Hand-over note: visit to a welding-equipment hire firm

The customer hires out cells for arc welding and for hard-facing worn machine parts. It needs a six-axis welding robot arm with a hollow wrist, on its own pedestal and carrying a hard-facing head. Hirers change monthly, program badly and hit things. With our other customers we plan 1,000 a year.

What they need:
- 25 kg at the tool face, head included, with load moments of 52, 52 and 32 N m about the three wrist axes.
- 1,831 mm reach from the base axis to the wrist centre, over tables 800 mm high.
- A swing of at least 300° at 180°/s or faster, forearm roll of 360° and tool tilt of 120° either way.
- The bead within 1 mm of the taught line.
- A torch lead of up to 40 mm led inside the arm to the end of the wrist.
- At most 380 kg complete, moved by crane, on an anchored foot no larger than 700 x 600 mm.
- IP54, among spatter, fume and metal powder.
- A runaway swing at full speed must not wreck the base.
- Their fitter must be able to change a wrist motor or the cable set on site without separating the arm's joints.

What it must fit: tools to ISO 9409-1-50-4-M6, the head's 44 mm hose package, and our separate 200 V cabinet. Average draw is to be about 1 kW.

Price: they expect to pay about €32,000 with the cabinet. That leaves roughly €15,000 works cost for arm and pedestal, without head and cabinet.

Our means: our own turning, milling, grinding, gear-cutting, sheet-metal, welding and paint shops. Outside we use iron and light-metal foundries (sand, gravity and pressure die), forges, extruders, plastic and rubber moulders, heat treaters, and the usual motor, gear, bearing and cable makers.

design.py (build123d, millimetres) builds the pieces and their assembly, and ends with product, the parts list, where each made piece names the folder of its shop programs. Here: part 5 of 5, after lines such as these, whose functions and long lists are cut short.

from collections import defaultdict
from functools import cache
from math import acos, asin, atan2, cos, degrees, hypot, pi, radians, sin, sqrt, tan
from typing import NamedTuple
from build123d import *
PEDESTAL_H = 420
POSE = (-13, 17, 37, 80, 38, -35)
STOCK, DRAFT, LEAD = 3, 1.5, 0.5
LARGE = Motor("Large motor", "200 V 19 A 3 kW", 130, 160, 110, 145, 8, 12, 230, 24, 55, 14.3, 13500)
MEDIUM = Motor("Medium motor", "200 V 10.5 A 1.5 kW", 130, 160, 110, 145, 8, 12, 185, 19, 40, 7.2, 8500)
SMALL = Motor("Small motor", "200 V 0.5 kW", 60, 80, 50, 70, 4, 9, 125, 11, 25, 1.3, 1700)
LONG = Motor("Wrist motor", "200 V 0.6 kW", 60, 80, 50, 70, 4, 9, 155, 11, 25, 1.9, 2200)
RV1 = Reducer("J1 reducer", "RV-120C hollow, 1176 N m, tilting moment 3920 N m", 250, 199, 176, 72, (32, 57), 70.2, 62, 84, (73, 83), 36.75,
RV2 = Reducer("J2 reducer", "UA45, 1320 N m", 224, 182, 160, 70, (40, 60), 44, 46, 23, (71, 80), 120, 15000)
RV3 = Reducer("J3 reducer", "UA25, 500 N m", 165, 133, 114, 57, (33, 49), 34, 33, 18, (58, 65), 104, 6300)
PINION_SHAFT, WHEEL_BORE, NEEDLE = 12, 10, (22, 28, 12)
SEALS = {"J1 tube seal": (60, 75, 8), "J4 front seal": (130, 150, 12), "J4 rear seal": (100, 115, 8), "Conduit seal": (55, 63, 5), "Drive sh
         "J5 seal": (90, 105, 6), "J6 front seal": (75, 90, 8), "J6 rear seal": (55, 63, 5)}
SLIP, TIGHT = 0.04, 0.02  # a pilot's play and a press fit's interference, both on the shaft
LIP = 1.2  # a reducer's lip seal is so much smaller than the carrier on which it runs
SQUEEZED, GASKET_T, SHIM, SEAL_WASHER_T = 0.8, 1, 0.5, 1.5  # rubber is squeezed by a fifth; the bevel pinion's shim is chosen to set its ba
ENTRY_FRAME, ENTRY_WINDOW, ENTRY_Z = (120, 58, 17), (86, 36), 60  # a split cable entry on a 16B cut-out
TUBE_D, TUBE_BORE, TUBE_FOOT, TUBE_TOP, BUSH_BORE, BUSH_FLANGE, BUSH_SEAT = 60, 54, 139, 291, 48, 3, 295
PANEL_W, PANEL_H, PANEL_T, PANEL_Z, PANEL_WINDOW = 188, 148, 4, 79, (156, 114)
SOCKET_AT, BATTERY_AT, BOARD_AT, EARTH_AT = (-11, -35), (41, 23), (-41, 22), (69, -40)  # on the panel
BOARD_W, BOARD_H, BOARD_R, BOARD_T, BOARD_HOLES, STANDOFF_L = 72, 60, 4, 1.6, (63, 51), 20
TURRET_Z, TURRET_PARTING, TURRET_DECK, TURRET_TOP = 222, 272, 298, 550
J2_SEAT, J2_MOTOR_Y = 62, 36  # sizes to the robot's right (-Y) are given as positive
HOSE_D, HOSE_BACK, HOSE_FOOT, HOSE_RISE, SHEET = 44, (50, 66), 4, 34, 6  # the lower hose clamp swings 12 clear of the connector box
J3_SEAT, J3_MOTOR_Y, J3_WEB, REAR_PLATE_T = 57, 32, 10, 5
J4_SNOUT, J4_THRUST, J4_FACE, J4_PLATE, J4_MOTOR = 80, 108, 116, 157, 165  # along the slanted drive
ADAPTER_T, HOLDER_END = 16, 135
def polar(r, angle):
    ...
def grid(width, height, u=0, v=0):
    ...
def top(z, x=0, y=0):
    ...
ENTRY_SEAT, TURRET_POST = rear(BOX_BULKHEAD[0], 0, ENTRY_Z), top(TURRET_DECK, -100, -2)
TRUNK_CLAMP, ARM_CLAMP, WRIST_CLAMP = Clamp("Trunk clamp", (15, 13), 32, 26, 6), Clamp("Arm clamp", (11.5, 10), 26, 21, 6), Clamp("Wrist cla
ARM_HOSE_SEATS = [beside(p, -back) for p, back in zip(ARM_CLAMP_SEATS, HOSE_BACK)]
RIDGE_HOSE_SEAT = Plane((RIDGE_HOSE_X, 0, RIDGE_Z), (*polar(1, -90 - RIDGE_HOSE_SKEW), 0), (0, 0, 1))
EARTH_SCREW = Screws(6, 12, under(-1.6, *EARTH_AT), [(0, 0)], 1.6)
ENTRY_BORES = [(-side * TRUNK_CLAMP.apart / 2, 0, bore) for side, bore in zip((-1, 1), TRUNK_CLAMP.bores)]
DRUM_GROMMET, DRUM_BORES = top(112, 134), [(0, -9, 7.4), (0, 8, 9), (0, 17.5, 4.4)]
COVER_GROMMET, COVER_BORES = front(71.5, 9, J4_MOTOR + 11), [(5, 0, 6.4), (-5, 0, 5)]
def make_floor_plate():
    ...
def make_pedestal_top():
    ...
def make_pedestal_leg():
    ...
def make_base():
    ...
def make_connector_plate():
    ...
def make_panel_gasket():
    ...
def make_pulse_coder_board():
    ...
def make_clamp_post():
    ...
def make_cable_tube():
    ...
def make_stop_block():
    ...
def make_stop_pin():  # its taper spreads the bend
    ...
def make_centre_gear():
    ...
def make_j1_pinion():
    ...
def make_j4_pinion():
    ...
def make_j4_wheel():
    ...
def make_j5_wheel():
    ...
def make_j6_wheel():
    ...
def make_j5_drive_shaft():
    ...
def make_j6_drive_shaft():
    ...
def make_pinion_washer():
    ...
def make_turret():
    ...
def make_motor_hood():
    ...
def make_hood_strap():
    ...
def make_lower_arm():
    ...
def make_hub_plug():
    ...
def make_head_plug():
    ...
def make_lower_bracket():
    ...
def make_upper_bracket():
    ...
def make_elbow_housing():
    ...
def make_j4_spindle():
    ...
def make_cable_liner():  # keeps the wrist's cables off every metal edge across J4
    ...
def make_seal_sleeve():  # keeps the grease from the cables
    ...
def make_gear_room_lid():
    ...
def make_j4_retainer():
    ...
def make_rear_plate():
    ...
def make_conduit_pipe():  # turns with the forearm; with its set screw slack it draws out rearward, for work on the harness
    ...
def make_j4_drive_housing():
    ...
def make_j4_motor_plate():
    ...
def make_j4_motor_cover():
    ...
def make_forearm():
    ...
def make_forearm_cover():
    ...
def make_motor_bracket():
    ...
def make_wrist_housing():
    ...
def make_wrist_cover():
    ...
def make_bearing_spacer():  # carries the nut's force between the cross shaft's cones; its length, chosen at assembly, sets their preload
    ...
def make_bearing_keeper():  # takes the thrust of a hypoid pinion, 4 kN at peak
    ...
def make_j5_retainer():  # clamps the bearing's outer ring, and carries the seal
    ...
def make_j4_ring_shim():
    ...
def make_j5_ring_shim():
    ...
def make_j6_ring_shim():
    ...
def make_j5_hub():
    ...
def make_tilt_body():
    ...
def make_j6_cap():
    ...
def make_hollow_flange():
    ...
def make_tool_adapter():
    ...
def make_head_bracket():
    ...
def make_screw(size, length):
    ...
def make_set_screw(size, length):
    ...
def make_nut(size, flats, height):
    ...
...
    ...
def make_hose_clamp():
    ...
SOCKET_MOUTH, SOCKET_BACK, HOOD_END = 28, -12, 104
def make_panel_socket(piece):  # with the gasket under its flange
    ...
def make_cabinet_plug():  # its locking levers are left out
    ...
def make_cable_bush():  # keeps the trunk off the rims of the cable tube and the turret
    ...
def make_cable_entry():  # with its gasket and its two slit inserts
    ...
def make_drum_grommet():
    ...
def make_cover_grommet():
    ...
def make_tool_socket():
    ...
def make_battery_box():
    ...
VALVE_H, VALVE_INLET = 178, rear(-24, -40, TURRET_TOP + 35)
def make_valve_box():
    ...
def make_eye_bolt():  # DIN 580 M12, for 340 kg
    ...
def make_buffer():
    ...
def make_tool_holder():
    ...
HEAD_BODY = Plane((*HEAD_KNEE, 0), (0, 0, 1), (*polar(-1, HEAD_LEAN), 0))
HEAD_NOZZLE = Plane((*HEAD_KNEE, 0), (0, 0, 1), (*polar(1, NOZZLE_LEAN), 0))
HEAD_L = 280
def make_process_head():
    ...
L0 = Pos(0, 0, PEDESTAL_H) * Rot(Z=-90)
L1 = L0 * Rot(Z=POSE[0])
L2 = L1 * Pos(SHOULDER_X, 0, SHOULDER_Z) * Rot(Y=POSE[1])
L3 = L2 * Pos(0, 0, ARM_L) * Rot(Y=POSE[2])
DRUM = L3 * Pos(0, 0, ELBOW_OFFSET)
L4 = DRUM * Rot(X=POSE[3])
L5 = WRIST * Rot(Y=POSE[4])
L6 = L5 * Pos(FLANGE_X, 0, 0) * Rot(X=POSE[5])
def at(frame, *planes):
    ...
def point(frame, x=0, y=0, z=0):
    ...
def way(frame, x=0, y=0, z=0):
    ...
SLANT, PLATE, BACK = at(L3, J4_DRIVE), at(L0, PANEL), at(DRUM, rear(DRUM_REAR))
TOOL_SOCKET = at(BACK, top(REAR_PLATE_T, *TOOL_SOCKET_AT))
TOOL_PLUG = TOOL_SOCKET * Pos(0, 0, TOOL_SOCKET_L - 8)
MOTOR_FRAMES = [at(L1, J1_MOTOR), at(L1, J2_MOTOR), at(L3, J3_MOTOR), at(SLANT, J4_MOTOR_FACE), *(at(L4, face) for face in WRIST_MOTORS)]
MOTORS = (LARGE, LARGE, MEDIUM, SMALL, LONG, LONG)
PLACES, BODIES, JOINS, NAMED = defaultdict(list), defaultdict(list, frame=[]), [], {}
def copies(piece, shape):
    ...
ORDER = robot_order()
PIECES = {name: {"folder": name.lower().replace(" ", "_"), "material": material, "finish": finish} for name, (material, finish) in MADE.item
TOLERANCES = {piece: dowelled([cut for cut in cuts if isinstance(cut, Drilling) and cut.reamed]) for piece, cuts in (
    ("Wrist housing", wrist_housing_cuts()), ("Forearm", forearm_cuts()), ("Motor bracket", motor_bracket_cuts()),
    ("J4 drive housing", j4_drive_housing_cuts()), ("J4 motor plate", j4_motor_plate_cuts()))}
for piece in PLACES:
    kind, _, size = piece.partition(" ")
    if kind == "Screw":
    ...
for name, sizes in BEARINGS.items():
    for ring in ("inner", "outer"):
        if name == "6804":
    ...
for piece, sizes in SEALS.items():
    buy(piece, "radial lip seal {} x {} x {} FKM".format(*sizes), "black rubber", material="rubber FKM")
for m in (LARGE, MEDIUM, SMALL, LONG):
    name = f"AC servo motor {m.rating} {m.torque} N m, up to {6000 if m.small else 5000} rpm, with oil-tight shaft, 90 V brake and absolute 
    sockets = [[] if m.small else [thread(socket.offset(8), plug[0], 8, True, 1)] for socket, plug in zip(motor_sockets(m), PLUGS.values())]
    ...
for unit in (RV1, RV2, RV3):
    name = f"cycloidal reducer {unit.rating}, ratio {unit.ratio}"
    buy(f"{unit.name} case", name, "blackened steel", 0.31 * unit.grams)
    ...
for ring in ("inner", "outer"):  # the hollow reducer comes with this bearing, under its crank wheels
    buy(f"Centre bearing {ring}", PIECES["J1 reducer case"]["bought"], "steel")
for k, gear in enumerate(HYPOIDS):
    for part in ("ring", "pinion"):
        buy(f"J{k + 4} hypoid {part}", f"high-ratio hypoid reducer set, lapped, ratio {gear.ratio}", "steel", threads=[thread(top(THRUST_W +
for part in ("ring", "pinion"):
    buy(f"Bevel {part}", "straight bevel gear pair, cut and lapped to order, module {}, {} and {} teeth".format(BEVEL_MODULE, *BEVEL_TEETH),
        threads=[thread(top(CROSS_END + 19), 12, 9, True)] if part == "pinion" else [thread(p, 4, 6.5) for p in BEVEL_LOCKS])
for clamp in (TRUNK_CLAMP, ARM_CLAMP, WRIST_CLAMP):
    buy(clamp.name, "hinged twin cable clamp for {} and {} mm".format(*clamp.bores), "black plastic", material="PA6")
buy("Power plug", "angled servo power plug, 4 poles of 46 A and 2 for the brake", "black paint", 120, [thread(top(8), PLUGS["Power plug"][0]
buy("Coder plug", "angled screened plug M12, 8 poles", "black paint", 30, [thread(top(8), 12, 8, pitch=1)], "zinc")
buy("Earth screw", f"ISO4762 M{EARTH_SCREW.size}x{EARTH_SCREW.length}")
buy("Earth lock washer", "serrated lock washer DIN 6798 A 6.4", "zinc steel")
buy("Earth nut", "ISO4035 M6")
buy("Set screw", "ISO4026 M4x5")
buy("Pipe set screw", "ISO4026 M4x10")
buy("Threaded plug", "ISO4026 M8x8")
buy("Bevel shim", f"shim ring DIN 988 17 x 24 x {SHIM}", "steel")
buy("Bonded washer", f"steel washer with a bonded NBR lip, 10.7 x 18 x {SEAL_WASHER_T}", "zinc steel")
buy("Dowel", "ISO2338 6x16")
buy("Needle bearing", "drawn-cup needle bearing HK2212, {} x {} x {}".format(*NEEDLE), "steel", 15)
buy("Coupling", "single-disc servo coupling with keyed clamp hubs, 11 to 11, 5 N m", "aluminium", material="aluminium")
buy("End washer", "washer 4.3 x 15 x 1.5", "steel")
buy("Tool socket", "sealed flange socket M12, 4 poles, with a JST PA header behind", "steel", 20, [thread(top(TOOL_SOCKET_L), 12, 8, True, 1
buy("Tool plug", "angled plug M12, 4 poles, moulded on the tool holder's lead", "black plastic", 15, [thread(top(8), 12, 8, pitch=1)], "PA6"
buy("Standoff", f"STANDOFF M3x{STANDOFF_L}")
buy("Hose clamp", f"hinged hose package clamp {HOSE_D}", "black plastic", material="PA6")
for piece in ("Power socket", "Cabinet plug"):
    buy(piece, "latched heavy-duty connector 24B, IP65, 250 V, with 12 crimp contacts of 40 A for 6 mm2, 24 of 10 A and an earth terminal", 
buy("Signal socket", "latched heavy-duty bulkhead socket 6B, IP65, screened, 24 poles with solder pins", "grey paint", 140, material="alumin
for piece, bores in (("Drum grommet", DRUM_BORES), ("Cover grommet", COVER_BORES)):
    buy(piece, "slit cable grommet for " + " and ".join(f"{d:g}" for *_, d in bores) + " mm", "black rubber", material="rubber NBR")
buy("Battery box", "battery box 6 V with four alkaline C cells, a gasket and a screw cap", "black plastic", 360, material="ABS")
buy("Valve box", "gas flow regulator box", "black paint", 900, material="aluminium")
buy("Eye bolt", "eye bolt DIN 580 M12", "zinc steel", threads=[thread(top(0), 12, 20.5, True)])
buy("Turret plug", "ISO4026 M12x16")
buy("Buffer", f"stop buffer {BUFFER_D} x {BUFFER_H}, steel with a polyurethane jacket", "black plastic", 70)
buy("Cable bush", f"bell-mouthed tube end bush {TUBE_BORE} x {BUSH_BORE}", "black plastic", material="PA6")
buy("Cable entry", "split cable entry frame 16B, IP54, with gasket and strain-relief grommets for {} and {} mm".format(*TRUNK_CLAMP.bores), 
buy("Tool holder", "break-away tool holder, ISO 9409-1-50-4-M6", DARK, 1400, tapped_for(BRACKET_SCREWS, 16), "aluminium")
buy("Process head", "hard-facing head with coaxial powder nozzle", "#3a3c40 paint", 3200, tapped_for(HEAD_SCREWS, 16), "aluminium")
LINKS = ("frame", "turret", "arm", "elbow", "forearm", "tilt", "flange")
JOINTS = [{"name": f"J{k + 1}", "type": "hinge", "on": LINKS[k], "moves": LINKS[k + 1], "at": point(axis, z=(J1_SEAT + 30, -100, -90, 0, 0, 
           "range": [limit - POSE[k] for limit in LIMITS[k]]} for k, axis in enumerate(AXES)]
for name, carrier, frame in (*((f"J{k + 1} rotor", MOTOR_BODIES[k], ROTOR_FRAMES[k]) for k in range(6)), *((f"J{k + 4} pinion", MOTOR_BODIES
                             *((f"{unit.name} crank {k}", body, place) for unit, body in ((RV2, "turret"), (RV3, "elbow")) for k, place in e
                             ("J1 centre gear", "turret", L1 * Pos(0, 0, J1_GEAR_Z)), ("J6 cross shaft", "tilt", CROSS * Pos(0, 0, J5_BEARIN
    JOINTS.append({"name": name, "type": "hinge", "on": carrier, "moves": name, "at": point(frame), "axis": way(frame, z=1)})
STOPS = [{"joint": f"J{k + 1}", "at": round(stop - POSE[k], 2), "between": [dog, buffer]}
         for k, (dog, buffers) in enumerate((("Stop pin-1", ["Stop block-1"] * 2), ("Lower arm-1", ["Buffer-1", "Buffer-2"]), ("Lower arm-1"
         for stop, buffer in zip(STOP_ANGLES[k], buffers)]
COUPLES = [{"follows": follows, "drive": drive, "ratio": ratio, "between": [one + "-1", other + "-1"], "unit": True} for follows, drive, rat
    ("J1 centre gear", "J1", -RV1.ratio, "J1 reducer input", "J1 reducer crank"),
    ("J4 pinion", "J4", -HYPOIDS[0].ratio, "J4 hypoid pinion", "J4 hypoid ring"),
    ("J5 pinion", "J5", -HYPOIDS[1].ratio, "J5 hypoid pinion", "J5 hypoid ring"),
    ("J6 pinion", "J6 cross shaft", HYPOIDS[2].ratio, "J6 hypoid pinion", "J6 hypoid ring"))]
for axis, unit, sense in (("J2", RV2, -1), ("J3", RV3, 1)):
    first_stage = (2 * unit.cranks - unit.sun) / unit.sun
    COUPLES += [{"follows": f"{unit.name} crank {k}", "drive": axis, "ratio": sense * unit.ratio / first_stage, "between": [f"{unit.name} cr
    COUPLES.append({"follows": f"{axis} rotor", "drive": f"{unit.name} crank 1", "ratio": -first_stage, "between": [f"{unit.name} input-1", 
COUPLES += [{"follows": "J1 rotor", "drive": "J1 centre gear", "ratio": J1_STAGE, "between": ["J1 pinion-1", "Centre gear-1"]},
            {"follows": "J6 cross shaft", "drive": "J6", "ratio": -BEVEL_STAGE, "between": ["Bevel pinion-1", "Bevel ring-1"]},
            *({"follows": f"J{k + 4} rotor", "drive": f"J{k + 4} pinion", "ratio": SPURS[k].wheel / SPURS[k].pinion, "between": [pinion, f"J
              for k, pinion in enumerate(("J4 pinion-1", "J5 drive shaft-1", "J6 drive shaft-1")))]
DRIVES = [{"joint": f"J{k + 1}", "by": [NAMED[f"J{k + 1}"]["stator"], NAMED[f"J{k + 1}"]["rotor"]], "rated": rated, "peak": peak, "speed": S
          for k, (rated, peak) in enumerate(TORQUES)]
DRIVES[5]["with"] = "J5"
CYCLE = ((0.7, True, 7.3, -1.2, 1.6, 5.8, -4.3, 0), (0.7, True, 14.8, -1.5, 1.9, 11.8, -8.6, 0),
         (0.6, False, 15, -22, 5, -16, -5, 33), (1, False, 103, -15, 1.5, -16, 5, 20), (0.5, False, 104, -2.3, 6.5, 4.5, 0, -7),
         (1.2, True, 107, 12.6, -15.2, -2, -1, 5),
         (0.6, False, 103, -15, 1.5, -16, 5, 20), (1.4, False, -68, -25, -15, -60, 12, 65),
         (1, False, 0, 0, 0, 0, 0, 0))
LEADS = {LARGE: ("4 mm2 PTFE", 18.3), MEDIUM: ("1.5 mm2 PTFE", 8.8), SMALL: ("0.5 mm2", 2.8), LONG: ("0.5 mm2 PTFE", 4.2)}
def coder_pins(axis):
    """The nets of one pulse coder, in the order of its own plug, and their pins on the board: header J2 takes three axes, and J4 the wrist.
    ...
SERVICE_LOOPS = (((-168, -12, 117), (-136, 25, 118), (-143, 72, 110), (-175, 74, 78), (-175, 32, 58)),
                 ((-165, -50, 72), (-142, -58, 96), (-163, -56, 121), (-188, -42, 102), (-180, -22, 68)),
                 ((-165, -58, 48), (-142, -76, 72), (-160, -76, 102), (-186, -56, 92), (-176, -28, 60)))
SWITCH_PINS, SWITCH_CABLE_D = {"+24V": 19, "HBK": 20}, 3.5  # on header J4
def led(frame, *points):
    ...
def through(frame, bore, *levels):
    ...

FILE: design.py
def motor_end(k, coder):
    parts, socket, plug = NAMED[f"J{k + 1}"], at(MOTOR_FRAMES[k], motor_sockets(MOTORS[k])[coder]), list(PLUGS)[coder]
    end = {"on": parts["coder" if coder else "brake"], "keyed": f"label J{k + 1}"}
    if MOTORS[k].small:
        return {**end, "by": "JST PA 6" if coder else "Micro-Fit 2x3", "at": point(socket, z=8), "out": way(socket, z=1), "row": way(socket, y=1)}
    *_, rise, reach = PLUGS[plug]
    return {**end, "drawn": parts[plug], **({"by": "M12 8"} if coder else {"by": "M23 6", "amps": 46}), "at": point(socket, reach, 0, rise), "out": way(socket, x=1)}

# Across J1 nothing holds the trunk from the cable entry to the top of the post: 400 along the axis and 580 in all, in bushes that it fills by a sixth.
# Across J4 the wrist's share is free for 465. There the wires and cables, none over 4.2 across, lie untied and greased, the wires in a wide sleeve,
# so that each twists by itself: 290 degrees a metre at J1 and 430 at J4 at the ends of their ranges, which calls for torsion-rated cable.
# Loops in the connector box let the panel come 170 off the base, to be plugged or laid aside.
def arm_harness(name, coder, ends, lengths):
    """From the base to the six motors; the power wires take one bore of each twin clamp, and the coders' cables the other."""
    s, free, holds = -1 if coder else 1, iter(lengths), {}
    holds["base"] = {"by": "Cable entry-1", "at": point(at(L0, ENTRY_SEAT), *ENTRY_BORES[coder][:2], ENTRY_FRAME[2] / 2), "along": way(L0, x=1)}
    for hold, side in (("turret", -s), ("lower", s), ("upper", s), ("elbow", s), ("lid", -s), ("forearm", -s)):
        piece, clamp, frame = NAMED[hold]
        holds[hold] = {"by": piece, "at": point(frame, side * clamp.apart / 2, 0, clamp.height / 2), "along": way(frame, y=1)}

    def run(one, points, other, cover=None):
        via = [one, next(free), *points, other]
        return {"via": via, "cover": cover} if cover else via
    lead = None if coder else "sleeve"
    return {"name": name, "after": "Cable entry-1", "holds": holds, "ends": {**ends, **{f"J{k + 1}": motor_end(k, coder) for k in range(6)}}, "runs": [
        run("panel", led(L0, *SERVICE_LOOPS[coder]), "base", "ties"),
        run("base", led(L0, (-70, 14 * s, ENTRY_Z + 2), (-20 - 8 * s, 8 * s, 82), (-10 * s, 0, TUBE_FOOT))
            + led(L1, (-10 * s, 0, TURRET_DECK), (-24 - 8 * s, -4, 400), (-66 - 6 * s, -14, 480 - 14 * s)), "turret", lead),
        run("turret", led(L1, (-190 + 6 * s, -12, 485 - 10 * s), (-205 + 6 * s, 35, 415), (-188, 95, 372 - 10 * s), (-158, 135 + 8 * s, 400 - 16 * s)), "J1", lead),
        run("turret", led(L1, (-185 + 6 * s, -25, 485 - 10 * s), (-200 + 6 * s, -18, 410), (-150, 5, 345 - 8 * s), (-70, 9, 345 - 5 * s), (-20, 36, 326 - 5 * s), (30 + 10 * s, 40, 324 - 4 * s), (73 + 12 * s, 66, 336)), "J2", lead),
        run("turret", led(L1, (-215, -45, 470 - 14 * s), (-262, -130, 350 - 10 * s), (-222, -210, 300 + 10 * s)) + led(L2, (-185 + 13 * s, -220, -90)), "lower", "sleeve"),
        run("lower", [], "upper", "sleeve"),
        run("upper", led(L2, (-115 + 8 * s, -228, 790 - 12 * s), (-30, -232, 785 - 14 * s), (80, -210, 748 - 14 * s)) + led(L3, (245, -120, 78 - 13 * s)), "elbow", "sleeve"),
        run("elbow", led(L3, (258, 42, 98 - 13 * s), (215, 52, 70), (160, 15, 40), (110, 22 - 12 * s, 14 + 10 * s)), "J3", lead),
        run("elbow", led(L3, (260, 50, 95 - 13 * s), (232, 66, 48 - 6 * s)) + led(SLANT, (118, -6 + 5 * s, J4_MOTOR - 4))
            + through(at(SLANT, COVER_GROMMET), COVER_BORES[coder], 12, 0, -7) + led(SLANT, (40, 9 + 5 * s, J4_MOTOR + 36), (52, 4 + 5 * s, J4_MOTOR + 80 - 10 * s)), "J4", lead),
        run("elbow", led(L3, (258, 46, 102 - 13 * s), (215, 50, 80), (165, 8 - 9 * s, 56)) + through(at(L3, DRUM_GROMMET), DRUM_BORES[coder], -22, -4, 8), "lid", lead),
        run("lid", led(DRUM, *((x, *polar(r, turn - 90 - 14 * s)) for x, r, turn in ((140, 47, -8), (168, 36, -8), (205, 36, 40), (240, 36, POSE[3] + 12))))
            + led(L4, *((x, *polar(r, turn - 90 - 14 * s)) for x, r, turn in ((280, 36, 0), (316, 36, 0), (385, 44, 25), (455, 41, 75)))), "forearm", lead),
        *(run("forearm", led(L4, (539 - 6 * s, 30, side * 22), (539 - 6 * s, 4, side * (42 - 3 * s)), (495, -12, side * (41 - 4 * s)), (436 + 10 * s, -11 - 2 * s, side * (36 - 3 * s))), f"J{k}", lead) for k, side in ((5, 1), (6, -1)))]}


INSIDE = way(PLATE, z=-1)
# Three modules of four 40 A contacts take J1 to J3, and two of twelve 10 A contacts the wrist's motors and the brakes; the last pin is the earth terminal.
CONTACTS = [*(spot for u in (-37, -22, -7) for spot in grid(7, 14, u)), *((u + 4.5 * a, 6 * b - 9) for u in (7, 22) for a in (-1, 0, 1) for b in range(4)), (37, 0)]
POWER = arm_harness("Power", False, {
    "panel": {"on": "Power socket-1", "by": "ferrule", "at": point(PLATE, *SOCKET_AT, SOCKET_BACK), "out": INSIDE,
              "pins": {str(pin): point(at(PLATE, top(SOCKET_BACK, *SOCKET_AT)), *spot) for pin, spot in enumerate(CONTACTS, 1)}},
    "earth": {"on": "Earth screw-1", "by": "ring M6", "at": point(PLATE, *EARTH_AT), "out": way(PLATE, x=-1, y=1.5), "row": INSIDE}},
    (270, 580, 405, 560, 720, 680, 640, 305, 365, 305, 465, 232, 228))
POWER["runs"].append(["panel", 135, *led(PLATE, (12, -30, -58), (38, -16, -32)), "earth"])
POWER["wires"] = [["PE", f"panel.{len(CONTACTS)}", "earth.1", "4 mm2 flex green-yellow"]]
for k, m in enumerate(MOTORS):
    size, amps = LEADS[m]
    for pin, (net, wire, load) in enumerate(((f"U{k + 1}", f"{size} flex brown", amps), (f"V{k + 1}", f"{size} flex black", amps), (f"W{k + 1}", f"{size} flex grey", amps), ("PE", f"{size} flex green-yellow", 0),
                                             (f"BKP{k + 1}", "0.25 mm2 flex red", 0.3), (f"BKM{k + 1}", "0.25 mm2 flex white", 0.3)), 1):
        POWER["wires"].append([net, f"panel.{4 * k + pin if pin <= 4 else 20 + 2 * k + pin}", f"J{k + 1}.{pin}", wire, load])

CODERS = arm_harness("Pulse coder", True, {
    "panel": {"board": "Pulse coder board-1", "ref": "J2"}, "wrist": {"board": "Pulse coder board-1", "ref": "J4"},
    "tool": {"on": "Tool socket-1", "by": "JST PA 2", "at": point(TOOL_SOCKET, 0, 5, -13), "out": way(BACK, y=1), "row": way(BACK, x=1)}},
    (240, 635, 420, 590, 800, 680, 720, 340, 400, 305, 465, 278, 288))
CODERS["runs"] += [{"via": ["wrist", 240, *led(L0, *SERVICE_LOOPS[2]), "base"], "cover": "ties"},
                   ["elbow", 430, *led(L3, (262, 50, 112), (215, 56, 74), (165, 27, 56)), *through(at(L3, DRUM_GROMMET), DRUM_BORES[2], -22, -4, 6), *led(DRUM, (130, 45, -72), (130, 80, -35)), "tool"]]
CODERS["cables"] = [{"kind": "6x0.14 screened twisted pair robot cable", "d": 4, "from": "panel" if axis < 4 else "wrist", "to": f"J{axis}",
                     "cores": [[net, str(pin), str(k + 1), colour, 0.12 if k < 2 else 0.02] for k, ((net, pin), colour) in enumerate(zip(coder_pins(axis).items(), ("red", "black", "blue", "white", "yellow", "green-yellow")))]}
                    for axis in range(1, 7)]
CODERS["cables"].append({"kind": "2x0.14 robot cable", "d": SWITCH_CABLE_D, "from": "wrist", "to": "tool",
                         "cores": [[net, str(pin), str(k + 1), colour, 0.01] for k, ((net, pin), colour) in enumerate(zip(SWITCH_PINS.items(), ("brown", "white")))]})

BATTERY = {"name": "Battery", "after": "Battery box-1", "runs": [["board", 60, "box"]],
           "ends": {"board": {"board": "Pulse coder board-1", "ref": "J3"}, "box": {"on": "Battery box-1", "by": "lead", "at": point(PLATE, 22, 14, -36), "out": INSIDE, "row": way(PLATE, y=1)}},
           "wires": [["BATT", "box.1", "board.1", "AWG24 red", 0.01], ["GND", "box.2", "board.2", "AWG24 black", 0.01]]}

EARTH = {"name": "Cabinet earth", "runs": [["stud", 785, *led(L0, (-250, 135, 80), (-285, 110, -80), (-340, 60, -340)), "cabinet"]],
         "ends": {"stud": {"on": "Earth screw-1", "by": "ring M6", "at": point(PLATE, *EARTH_AT, PANEL_T), "out": way(PLATE, x=1), "row": way(PLATE, z=1)},
                  "cabinet": {"by": "open", "at": point(L0, -560, 40, 4 - PEDESTAL_H), "out": way(L0, x=1)}},
         "wires": [["PE", "cabinet.1", "stud.1", "6 mm2 flex green-yellow"]]}


def cabinet_cable(name, plug, kind, d, amps, length, points):
    """A ready-made cable that drops from the base to the floor, and goes on to the cabinet."""
    *bends, end = led(L0, *points)
    return {"name": name, "ends": {"base": plug, "cabinet": {"by": "open", "at": end, "out": way(L0, x=1)}}, "runs": [["base", length, *bends, "cabinet"]],
            "cables": [{"kind": kind, "d": d, "from": "cabinet", "to": "base", "amps": amps}]}


HARNESSES = [POWER, CODERS, BATTERY, EARTH,
             cabinet_cable("Cabinet power", {"on": "Power socket-1", "drawn": "Cabinet plug-1", "by": "heavy-duty 37", "amps": 40, "at": point(PLATE, *SOCKET_AT, HOOD_END), "out": way(PLATE, z=1)},
                           "9x4 + 28x1.5 robot cable", 24, LEADS[LARGE][1], 665, ((-425, -25, 40), (-430, -40, -270), (-560, -40, 13 - PEDESTAL_H))),
             cabinet_cable("Cabinet signal", {"on": "Signal socket-1", "by": "heavy-duty 24", "amps": 10, "at": point(PLATE, *BOARD_AT, SOCKET_MOUTH), "out": way(PLATE, z=1), "row": way(PLATE, x=1)},
                           "24x0.25 screened twisted pair cable", 12, 1, 650, ((-385, -65, -15), (-385, -95, -310), (-560, -95, 7 - PEDESTAL_H)))]


def hose(d, finish, *stations):
    """A process hose through stations (link, x, y, z), each in the frame of its link."""
    places = [Vector(point((L0, L1, L2, L3, L4, L5, L6)[link], *p)) for link, *p in stations]
    legs = [(b - a).normalized() for a, b in zip(places, places[1:])]
    return {"d": d, "finish": finish, "through": [[LINKS[station[0]], list(place), [round(v, 4) for v in (back + on).normalized()]]
                                                  for station, place, back, on in zip(stations, places, legs[:1] + legs, legs + legs[-1:])]}


def clamped(link, plane):
    return [(link, *plane.from_local_coords((0, y, HOSE_RISE))) for y in (-30, 0, 30)]


def on_head(plane, u, v, w):
    return (6, *plane.from_local_coords((u, v, w)))


def on_tool_plug(*distances):
    *_, rise, reach = PLUGS["Coder plug"]
    return [(3, *point(L3.inverse() * TOOL_PLUG, reach + distance, 0, rise)) for distance in distances]


# Water, fibre, powder and gas come from the cell in one package; the thin lines leave and rejoin it beside its clamps.
# The package loops behind the elbow, 920 from clamp to clamp, and bends on three diameters or more over the range of J3.
HOSES = [
    hose(HOSE_D, "black rubber", (0, -372, -330, -398), (0, -215, -315, -398), (0, -125, -299, -300), (0, -146, -293, 27), (0, -165, -262, 315),  # the hose package
         *clamped(2, ARM_HOSE_SEATS[0]), *clamped(2, ARM_HOSE_SEATS[1]), (2, -204, -210, 851), (2, -175, -133, 919), (2, -124, -50, 963),
         (3, -143, 17, 103), (3, -98, 53, 193), (3, -32, 57, 277), (3, 53, 38, 338), *clamped(3, RIDGE_HOSE_SEAT)),
    hose(26, "black rubber", clamped(3, RIDGE_HOSE_SEAT)[-1], (3, 280, 8, 366), (4, 345, 132, 14), (4, 438, 87, 67), (4, 544, 31, 104), (4, 693, 45, 105),  # water and fibre
         (4, 775, 105, 30), on_head(HEAD_BODY, 0, 0, HEAD_L + 60), on_head(HEAD_BODY, 0, 0, HEAD_L)),
    hose(8, "white plastic", (3, 110, 5, 358), (3, 155, -60, 366), (3, 210, -108, 362), (4, 332, 114, 119), (4, 506, 102, 88), (4, 658, 91, 52), (4, 770, 135, 15),  # powder
         on_head(HEAD_BODY, 0, 30, HEAD_L + 20), on_head(HEAD_BODY, 0, 42, 110), on_head(HEAD_NOZZLE, 0, -34, 30), on_head(HEAD_NOZZLE, 0, -29, 126)),
    hose(6, "white plastic", (3, 212, -4, 380), (3, 285, 36, 384), (4, 470, 112, 56), (4, 520, 165, -10), (4, 677, 251, -20), (4, 825, 292, -50), (4, 911, 288, -70), (4, 900, 223, -75),  # carrier gas
         on_head(HEAD_BODY, 22, 32, HEAD_L - 50), on_head(HEAD_BODY, 30, 30, 110), on_head(HEAD_NOZZLE, 30, -12, 30), on_head(HEAD_NOZZLE, 28, -8, 126)),
    hose(6, "black rubber", (1, 10, -54, TURRET_TOP + VALVE_H + 10), (1, 14, -54, 790), (1, 45, -52, 860), (2, -44, -40, 536), (2, 103, -15, 610), (3, 400, 70, 20), (3, 405, 130, 178),  # shielding gas
         (3, 428, 190, 306), (3, 417, 200, 424), (3, 340, 170, 515), (3, 215, 115, 440), (3, 135, 28, 368)),
    hose(6, "black rubber", (2, -214, -228, 130), (2, -214, -120, 140), (1, -70, -45, 590), (1, *VALVE_INLET.origin)),  # gas to the regulator
    hose(SWITCH_CABLE_D, "black rubber", *on_tool_plug(0, 15), (3, 140, 130, 290), (3, 215, 85, 336), (3, 284, 64, 335), (4, 348, 124, 1), (4, 438, 83, 50),  # the break-away switch's lead
         (4, 546, 33, 89), (4, 688, 40, 91), (4, 768, 95, 17), (6, -85, 159, -4), (6, -20, 122, 0), (6, 45, 64, 0), (6, 74, 50, 0), (6, 88, 50, 0))]


if __name__ == "__main__":
    assembly = Compound(children=[
        *copies("Floor plate", make_floor_plate()),  # Floor plate
        *copies("Pedestal leg", make_pedestal_leg()),  # Pedestal leg
        *copies("Pedestal top", make_pedestal_top()),  # Pedestal top
        *copies("Base", make_base()),  # Base
        *copies("Connector plate", make_connector_plate()),  # Connector plate
        *copies("Pulse coder board", make_pulse_coder_board()),  # Pulse coder board
        *copies("Clamp post", make_clamp_post()),  # Clamp post
        *copies("Cable tube", make_cable_tube()),  # Cable tube
        *copies("Stop block", make_stop_block()),  # Stop block
        *copies("Stop pin", make_stop_pin()),  # Stop pin
        *copies("Centre gear", make_centre_gear()),  # Centre gear
        *copies("J1 pinion", make_j1_pinion()),  # J1 pinion
        *copies("Pinion washer", make_pinion_washer()),  # Pinion washer
        *copies("Turret", make_turret()),  # Turret
        *copies("Motor hood", make_motor_hood()),  # Motor hood
        *copies("Hood strap", make_hood_strap()),  # Hood strap
        *copies("Lower arm", make_lower_arm()),  # Lower arm
        *copies("Hub plug", make_hub_plug()),  # Hub plug
        *copies("Head plug", make_head_plug()),  # Head plug
        *copies("Lower bracket", make_lower_bracket()),  # Lower bracket
        *copies("Upper bracket", make_upper_bracket()),  # Upper bracket
        *copies("Elbow housing", make_elbow_housing()),  # Elbow housing
        *copies("J4 spindle", make_j4_spindle()),  # J4 spindle
        *copies("Seal sleeve", make_seal_sleeve()),  # Seal sleeve
        *copies("Gear room lid", make_gear_room_lid()),  # Gear room lid
        *copies("Rear plate", make_rear_plate()),  # Rear plate
        *copies("J4 drive housing", make_j4_drive_housing()),  # J4 drive housing
        *copies("J4 motor plate", make_j4_motor_plate()),  # J4 motor plate
        *copies("J4 motor cover", make_j4_motor_cover()),  # J4 motor cover
        *copies("J4 pinion", make_j4_pinion()),  # J4 pinion
        *copies("J4 wheel", make_j4_wheel()),  # J4 wheel
        *copies("J5 wheel", make_j5_wheel()),  # J5 wheel
        *copies("J6 wheel", make_j6_wheel()),  # J6 wheel
        *copies("J5 drive shaft", make_j5_drive_shaft()),  # J5 drive shaft
        *copies("J6 drive shaft", make_j6_drive_shaft()),  # J6 drive shaft
        *copies("J4 ring shim", make_j4_ring_shim()),  # J4 ring shim
        *copies("J5 ring shim", make_j5_ring_shim()),  # J5 ring shim
        *copies("J6 ring shim", make_j6_ring_shim()),  # J6 ring shim
        *copies("Forearm", make_forearm()),  # Forearm
        *copies("Forearm cover", make_forearm_cover()),  # Forearm cover
        *copies("Motor bracket", make_motor_bracket()),  # Motor bracket
        *copies("Wrist housing", make_wrist_housing()),  # Wrist housing
        *copies("Wrist cover", make_wrist_cover()),  # Wrist cover
        *copies("Bearing spacer", make_bearing_spacer()),  # Bearing spacer
        *copies("Bearing keeper", make_bearing_keeper()),  # Bearing keeper
        *copies("J5 retainer", make_j5_retainer()),  # J5 retainer
        *copies("J5 hub", make_j5_hub()),  # J5 hub
        *copies("Tilt body", make_tilt_body()),  # Tilt body
        *copies("J6 cap", make_j6_cap()),  # J6 cap
        *copies("Hollow flange", make_hollow_flange()),  # Hollow flange
        *copies("Tool adapter", make_tool_adapter()),  # Tool adapter
        *copies("Head bracket", make_head_bracket()),  # Head bracket
        *copies("Panel gasket", make_panel_gasket()),  # Panel gasket
        *copies("J4 retainer", make_j4_retainer()),  # J4 retainer
        *copies("Conduit pipe", make_conduit_pipe()),  # Conduit pipe
        *copies("Cable liner", make_cable_liner()),  # Cable liner
        *copies("J1 reducer case", make_reducer_case(RV1)),  # J1 reducer case
        *copies("J1 reducer carrier", make_reducer_carrier(RV1)),  # J1 reducer carrier
        *copies("J1 reducer disc", make_reducer_disc(RV1)),  # J1 reducer disc
        *copies("J1 reducer crank", make_reducer_crank(RV1)),  # J1 reducer crank
        *copies("J1 reducer bearing", make_ring(RV1.carrier + SLIP, RV1.carrier + 10, MAIN_BEARING)),  # J1 reducer bearing
        *copies("J1 reducer seal", make_seal(RV1.carrier - LIP, RV1.carrier + 10, 5)),  # J1 reducer seal
        *copies("J1 reducer input", make_j1_input()),  # J1 reducer input
        *copies("Threaded plug", make_set_screw(8, 8)),  # Threaded plug
        *copies("Trunk clamp", make_clamp(TRUNK_CLAMP)),  # Trunk clamp
        *copies("J1 tube seal", make_seal(*SEALS["J1 tube seal"])),  # J1 tube seal
        *copies("Bearing 6814 inner", make_bearing_ring("6814", False)),  # Bearing 6814 inner
        *copies("Bearing 6814 outer", make_bearing_ring("6814", True)),  # Bearing 6814 outer
        *copies("Centre bearing inner", make_bearing_ring("6814", False)),  # Centre bearing inner
        *copies("Centre bearing outer", make_bearing_ring("6814", True)),  # Centre bearing outer
        *copies("Eye bolt", make_eye_bolt()),  # Eye bolt
        *copies("Turret plug", make_set_screw(12, 16)),  # Turret plug
        *copies("Large motor stator", make_motor_stator(LARGE)),  # Large motor stator
        *copies("Large motor winding", make_motor_winding(LARGE)),  # Large motor winding
        *copies("Large motor brake", make_motor_brake(LARGE)),  # Large motor brake
        *copies("Large motor coder", make_motor_coder(LARGE)),  # Large motor coder
        *copies("Large motor rotor", make_motor_rotor(LARGE)),  # Large motor rotor
        *copies("Large motor bearing", make_ring(*motor_bearing_sizes(LARGE), 0.3)),  # Large motor bearing
        *copies("Power plug", make_plug(*PLUGS["Power plug"])),  # Power plug
        *copies("Coder plug", make_plug(*PLUGS["Coder plug"])),  # Coder plug
        *copies("J2 reducer case", make_reducer_case(RV2)),  # J2 reducer case
        *copies("J2 reducer carrier", make_reducer_carrier(RV2)),  # J2 reducer carrier
        *copies("J2 reducer disc", make_reducer_disc(RV2)),  # J2 reducer disc
        *copies("J2 reducer crank", make_reducer_crank(RV2)),  # J2 reducer crank
        *copies("J2 reducer bearing", make_ring(RV2.carrier + SLIP, RV2.carrier + 10, MAIN_BEARING)),  # J2 reducer bearing
        *copies("J2 reducer seal", make_seal(RV2.carrier - LIP, RV2.carrier + 10, 5)),  # J2 reducer seal
        *copies("J3 reducer case", make_reducer_case(RV3)),  # J3 reducer case
        *copies("J3 reducer carrier", make_reducer_carrier(RV3)),  # J3 reducer carrier
        *copies("J3 reducer disc", make_reducer_disc(RV3)),  # J3 reducer disc
        *copies("J3 reducer crank", make_reducer_crank(RV3)),  # J3 reducer crank
        *copies("J3 reducer bearing", make_ring(RV3.carrier + SLIP, RV3.carrier + 10, MAIN_BEARING)),  # J3 reducer bearing
        *copies("J3 reducer seal", make_seal(RV3.carrier - LIP, RV3.carrier + 10, 5)),  # J3 reducer seal
        *copies("Arm clamp", make_clamp(ARM_CLAMP)),  # Arm clamp
        *copies("Hose clamp", make_hose_clamp()),  # Hose clamp
        *copies("J2 reducer input", make_reducer_input(RV2, LARGE, J2_SEAT - J2_MOTOR_Y)),  # J2 reducer input
        *copies("Drive shaft seal", make_seal(*SEALS["Drive shaft seal"])),  # Drive shaft seal
        *copies("Wrist clamp", make_clamp(WRIST_CLAMP)),  # Wrist clamp
        *copies("Bearing RB12016 inner", make_bearing_ring("RB12016", False)),  # Bearing RB12016 inner
        *copies("Bearing RB12016 outer", make_bearing_ring("RB12016", True)),  # Bearing RB12016 outer
        *copies("J4 front seal", make_seal(*SEALS["J4 front seal"])),  # J4 front seal
        *copies("J4 hypoid ring", make_j4_hypoid_ring()),  # J4 hypoid ring
        *copies("Bearing ZKLN1242 inner", make_bearing_ring("ZKLN1242", False)),  # Bearing ZKLN1242 inner
        *copies("Bearing ZKLN1242 outer", make_bearing_ring("ZKLN1242", True)),  # Bearing ZKLN1242 outer
        *copies("J4 hypoid pinion", make_hypoid_pinion(0)),  # J4 hypoid pinion
        *copies("Small motor stator", make_motor_stator(SMALL)),  # Small motor stator
        *copies("Small motor winding", make_motor_winding(SMALL)),  # Small motor winding
        *copies("Small motor brake", make_motor_brake(SMALL)),  # Small motor brake
        *copies("Small motor coder", make_motor_coder(SMALL)),  # Small motor coder
        *copies("Small motor rotor", make_motor_rotor(SMALL)),  # Small motor rotor
        *copies("Small motor bearing", make_ring(*motor_bearing_sizes(SMALL), 0.3)),  # Small motor bearing
        *copies("Wrist motor stator", make_motor_stator(LONG)),  # Wrist motor stator
        *copies("Wrist motor winding", make_motor_winding(LONG)),  # Wrist motor winding
        *copies("Wrist motor brake", make_motor_brake(LONG)),  # Wrist motor brake
        *copies("Wrist motor coder", make_motor_coder(LONG)),  # Wrist motor coder
        *copies("Wrist motor rotor", make_motor_rotor(LONG)),  # Wrist motor rotor
        *copies("Wrist motor bearing", make_ring(*motor_bearing_sizes(LONG), 0.3)),  # Wrist motor bearing
        *copies("J4 rear seal", make_seal(*SEALS["J4 rear seal"])),  # J4 rear seal
        *copies("Conduit seal", make_seal(*SEALS["Conduit seal"])),  # Conduit seal
        *copies("Buffer", make_buffer()),  # Buffer
        *copies("Bonded washer", make_ring(10.7, 18, SEAL_WASHER_T)),  # Bonded washer
        *copies("Medium motor stator", make_motor_stator(MEDIUM)),  # Medium motor stator
        *copies("Medium motor winding", make_motor_winding(MEDIUM)),  # Medium motor winding
        *copies("Medium motor brake", make_motor_brake(MEDIUM)),  # Medium motor brake
        *copies("Medium motor coder", make_motor_coder(MEDIUM)),  # Medium motor coder
        *copies("Medium motor rotor", make_motor_rotor(MEDIUM)),  # Medium motor rotor
        *copies("Medium motor bearing", make_ring(*motor_bearing_sizes(MEDIUM), 0.3)),  # Medium motor bearing
        *copies("J3 reducer input", make_reducer_input(RV3, MEDIUM, J3_SEAT - J3_MOTOR_Y)),  # J3 reducer input
        *copies("Bearing 6804 inner", make_bearing_ring("6804", False)),  # Bearing 6804 inner
        *copies("Bearing 6804 outer", make_bearing_ring("6804", True)),  # Bearing 6804 outer
        *copies("Bearing RB6013 inner", make_bearing_ring("RB6013", False)),  # Bearing RB6013 inner
        *copies("Bearing RB6013 outer", make_bearing_ring("RB6013", True)),  # Bearing RB6013 outer
        *copies("Bevel ring", make_bevel_ring()),  # Bevel ring
        *copies("Bearing 30203 inner", make_bearing_ring("30203", False)),  # Bearing 30203 inner
        *copies("Bearing 30203 outer", make_bearing_ring("30203", True)),  # Bearing 30203 outer
        *copies("Bevel shim", make_ring(17.1, 24, SHIM)),  # Bevel shim
        *copies("Bevel pinion", make_bevel_pinion()),  # Bevel pinion
        *copies("J6 rear seal", make_seal(*SEALS["J6 rear seal"])),  # J6 rear seal
        *copies("J6 front seal", make_seal(*SEALS["J6 front seal"])),  # J6 front seal
        *copies("Bearing RB8016 inner", make_bearing_ring("RB8016", False)),  # Bearing RB8016 inner
        *copies("Bearing RB8016 outer", make_bearing_ring("RB8016", True)),  # Bearing RB8016 outer
        *copies("J5 seal", make_seal(*SEALS["J5 seal"])),  # J5 seal
        *copies("J5 hypoid ring", make_j5_hypoid_ring()),  # J5 hypoid ring
        *copies("J6 hypoid ring", make_j6_hypoid_ring()),  # J6 hypoid ring
        *copies("J5 hypoid pinion", make_hypoid_pinion(1)),  # J5 hypoid pinion
        *copies("J6 hypoid pinion", make_hypoid_pinion(2)),  # J6 hypoid pinion
        *copies("Power socket", make_panel_socket("Power socket")),  # Power socket
        *copies("Signal socket", make_panel_socket("Signal socket")),  # Signal socket
        *copies("Cabinet plug", make_cabinet_plug()),  # Cabinet plug
        *copies("Cable bush", make_cable_bush()),  # Cable bush
        *copies("Cable entry", make_cable_entry()),  # Cable entry
        *copies("Drum grommet", make_drum_grommet()),  # Drum grommet
        *copies("Cover grommet", make_cover_grommet()),  # Cover grommet
        *copies("Battery box", make_battery_box()),  # Battery box
        *copies("Earth lock washer", make_ring(6.4, 11, EARTH_SCREW.grip)),  # Earth lock washer
        *copies("Earth screw", make_screw(EARTH_SCREW.size, EARTH_SCREW.length)),  # Earth screw
        *copies("Earth nut", make_nut(6, 10, 3.2)),  # Earth nut
        *copies("Valve box", make_valve_box()),  # Valve box
        *copies("Tool holder", make_tool_holder()),  # Tool holder
        *copies("Process head", make_process_head()),  # Process head
        *copies("Dowel", make_ring(0, 6, 16, LEAD)),  # Dowel

        *copies("Needle bearing", make_ring(*NEEDLE, LEAD)),  # Needle bearing
        *copies("Coupling", make_coupling()),  # Coupling
        *copies("End washer", make_ring(4.3, 15, 1.5)),  # End washer
        *copies("Tool socket", make_tool_socket()),  # Tool socket
        *copies("Tool plug", make_plug(*PLUGS["Coder plug"])),  # Tool plug
        *copies("Key 3x3x14", make_key(10)),  # Key 3x3x14
        *copies("Key 4x4x12", make_key(11)),  # Key 4x4x12
        *copies("Key 6x6x25", make_key(19)),  # Key 6x6x25
        *copies("Key 8x7x32", make_key(24)),  # Key 8x7x32
        *copies("Nut M8", make_nut(8, 13, 4)),  # Nut M8
        *copies("Nut M12", make_nut(12, 18, 6)),  # Nut M12
        *copies("Set screw", make_set_screw(4, 5)),  # Set screw
        *copies("Pipe set screw", make_set_screw(4, 10)),  # Pipe set screw
        *copies("Standoff", make_ring(3, 4.2, STANDOFF_L)),  # Standoff
        *copies("Washer M16", make_ring(17, 30, 3)),  # Washer M16
        *copies("O-ring 44x2", make_o_ring(44, 2)),  # O-ring 44x2
        *copies("O-ring 50x2", make_o_ring(50, 2)),  # O-ring 50x2
        *copies("O-ring 54x2", make_o_ring(54, 2)),  # O-ring 54x2
        *copies("O-ring 76x1.5", make_o_ring(76, 1.5)),  # O-ring 76x1.5
        *copies("O-ring 80x2", make_o_ring(80, 2)),  # O-ring 80x2
        *copies("O-ring 91x1.5", make_o_ring(91, 1.5)),  # O-ring 91x1.5
        *copies("O-ring 112x2", make_o_ring(112, 2)),  # O-ring 112x2
        *copies("O-ring 120x1.5", make_o_ring(120, 1.5)),  # O-ring 120x1.5
        *copies("O-ring 129x2", make_o_ring(129, 2)),  # O-ring 129x2
        *copies("O-ring 132x1.5", make_o_ring(132, 1.5)),  # O-ring 132x1.5
        *copies("O-ring 175x2", make_o_ring(175, 2)),  # O-ring 175x2
        *copies("O-ring 178x2", make_o_ring(178, 2)),  # O-ring 178x2
        *copies("O-ring 195x2", make_o_ring(195, 2)),  # O-ring 195x2
        *copies("Screw M3x8", make_screw(3, 8)),  # Screw M3x8
        *copies("Screw M4x8", make_screw(4, 8)),  # Screw M4x8
        *copies("Screw M4x10", make_screw(4, 10)),  # Screw M4x10
        *copies("Screw M4x12", make_screw(4, 12)),  # Screw M4x12
        *copies("Screw M4x16", make_screw(4, 16)),  # Screw M4x16
        *copies("Screw M5x10", make_screw(5, 10)),  # Screw M5x10
        *copies("Screw M5x12", make_screw(5, 12)),  # Screw M5x12
        *copies("Screw M5x16", make_screw(5, 16)),  # Screw M5x16
        *copies("Screw M5x20", make_screw(5, 20)),  # Screw M5x20
        *copies("Screw M5x40", make_screw(5, 40)),  # Screw M5x40
        *copies("Screw M5x55", make_screw(5, 55)),  # Screw M5x55
        *copies("Screw M6x10", make_screw(6, 10)),  # Screw M6x10
        *copies("Screw M6x16", make_screw(6, 16)),  # Screw M6x16
        *copies("Screw M6x20", make_screw(6, 20)),  # Screw M6x20
        *copies("Screw M6x25", make_screw(6, 25)),  # Screw M6x25
        *copies("Screw M6x30", make_screw(6, 30)),  # Screw M6x30
        *copies("Screw M6x60", make_screw(6, 60)),  # Screw M6x60
        *copies("Screw M8x20", make_screw(8, 20)),  # Screw M8x20
        *copies("Screw M8x25", make_screw(8, 25)),  # Screw M8x25
        *copies("Screw M8x35", make_screw(8, 35)),  # Screw M8x35
        *copies("Screw M8x70", make_screw(8, 70)),  # Screw M8x70
        *copies("Screw M10x25", make_screw(10, 25)),  # Screw M10x25
        *copies("Screw M10x30", make_screw(10, 30)),  # Screw M10x30
        *copies("Screw M10x40", make_screw(10, 40)),  # Screw M10x40
        *copies("Screw M12x30", make_screw(12, 30)),  # Screw M12x30
        *copies("Screw M12x35", make_screw(12, 35)),  # Screw M12x35
        *copies("Screw M12x40", make_screw(12, 40)),  # Screw M12x40
        *copies("Screw M16x45", make_screw(16, 45)),  # Screw M16x45
    ])

    product = {
        "name": "Six-axis hollow-wrist welding robot, 25 kg, 1831 mm",
        "yearly": 1000,
        "pieces": PIECES,
        "bodies": dict(BODIES),
        "joins": JOINS,
        "tolerances": TOLERANCES,
        "joints": JOINTS,
        "stops": STOPS,
        "couples": COUPLES,
        "drives": DRIVES,
        "tools": [{"on": "Hollow flange-1", "at": point(L6), "payload_kg": 25}],
        "harnesses": HARNESSES,
        "cables": HOSES,
        "order": ORDER,
        "show": [{"move": {f"J{k + 1}": turn for k, turn in enumerate(turns)}, "seconds": seconds, "steady": welding} for seconds, welding, *turns in CYCLE],
        "stands": False,
        "mounted": ["Floor plate-1"],
        # 251 kg of robot; the pedestal's 80 kg and the tooling's 6 kg are estimates. The watts are the average draw.
        "spec": {"grams": 337000, "volts": 200, "watts": 1000, "ip": 54, "mates": [["Tool adapter-1", "PCD 50"]],
                 "loads": [{"on": "Tool adapter-1", "newtons": 245, "way": [0, 0, -1], "at": point(L6, ADAPTER_T)},
                           *({"joint": joint, "newton_metres": moment} for joint, moment in (("J4", 52), ("J5", 52), ("J6", 32)))]},
    }
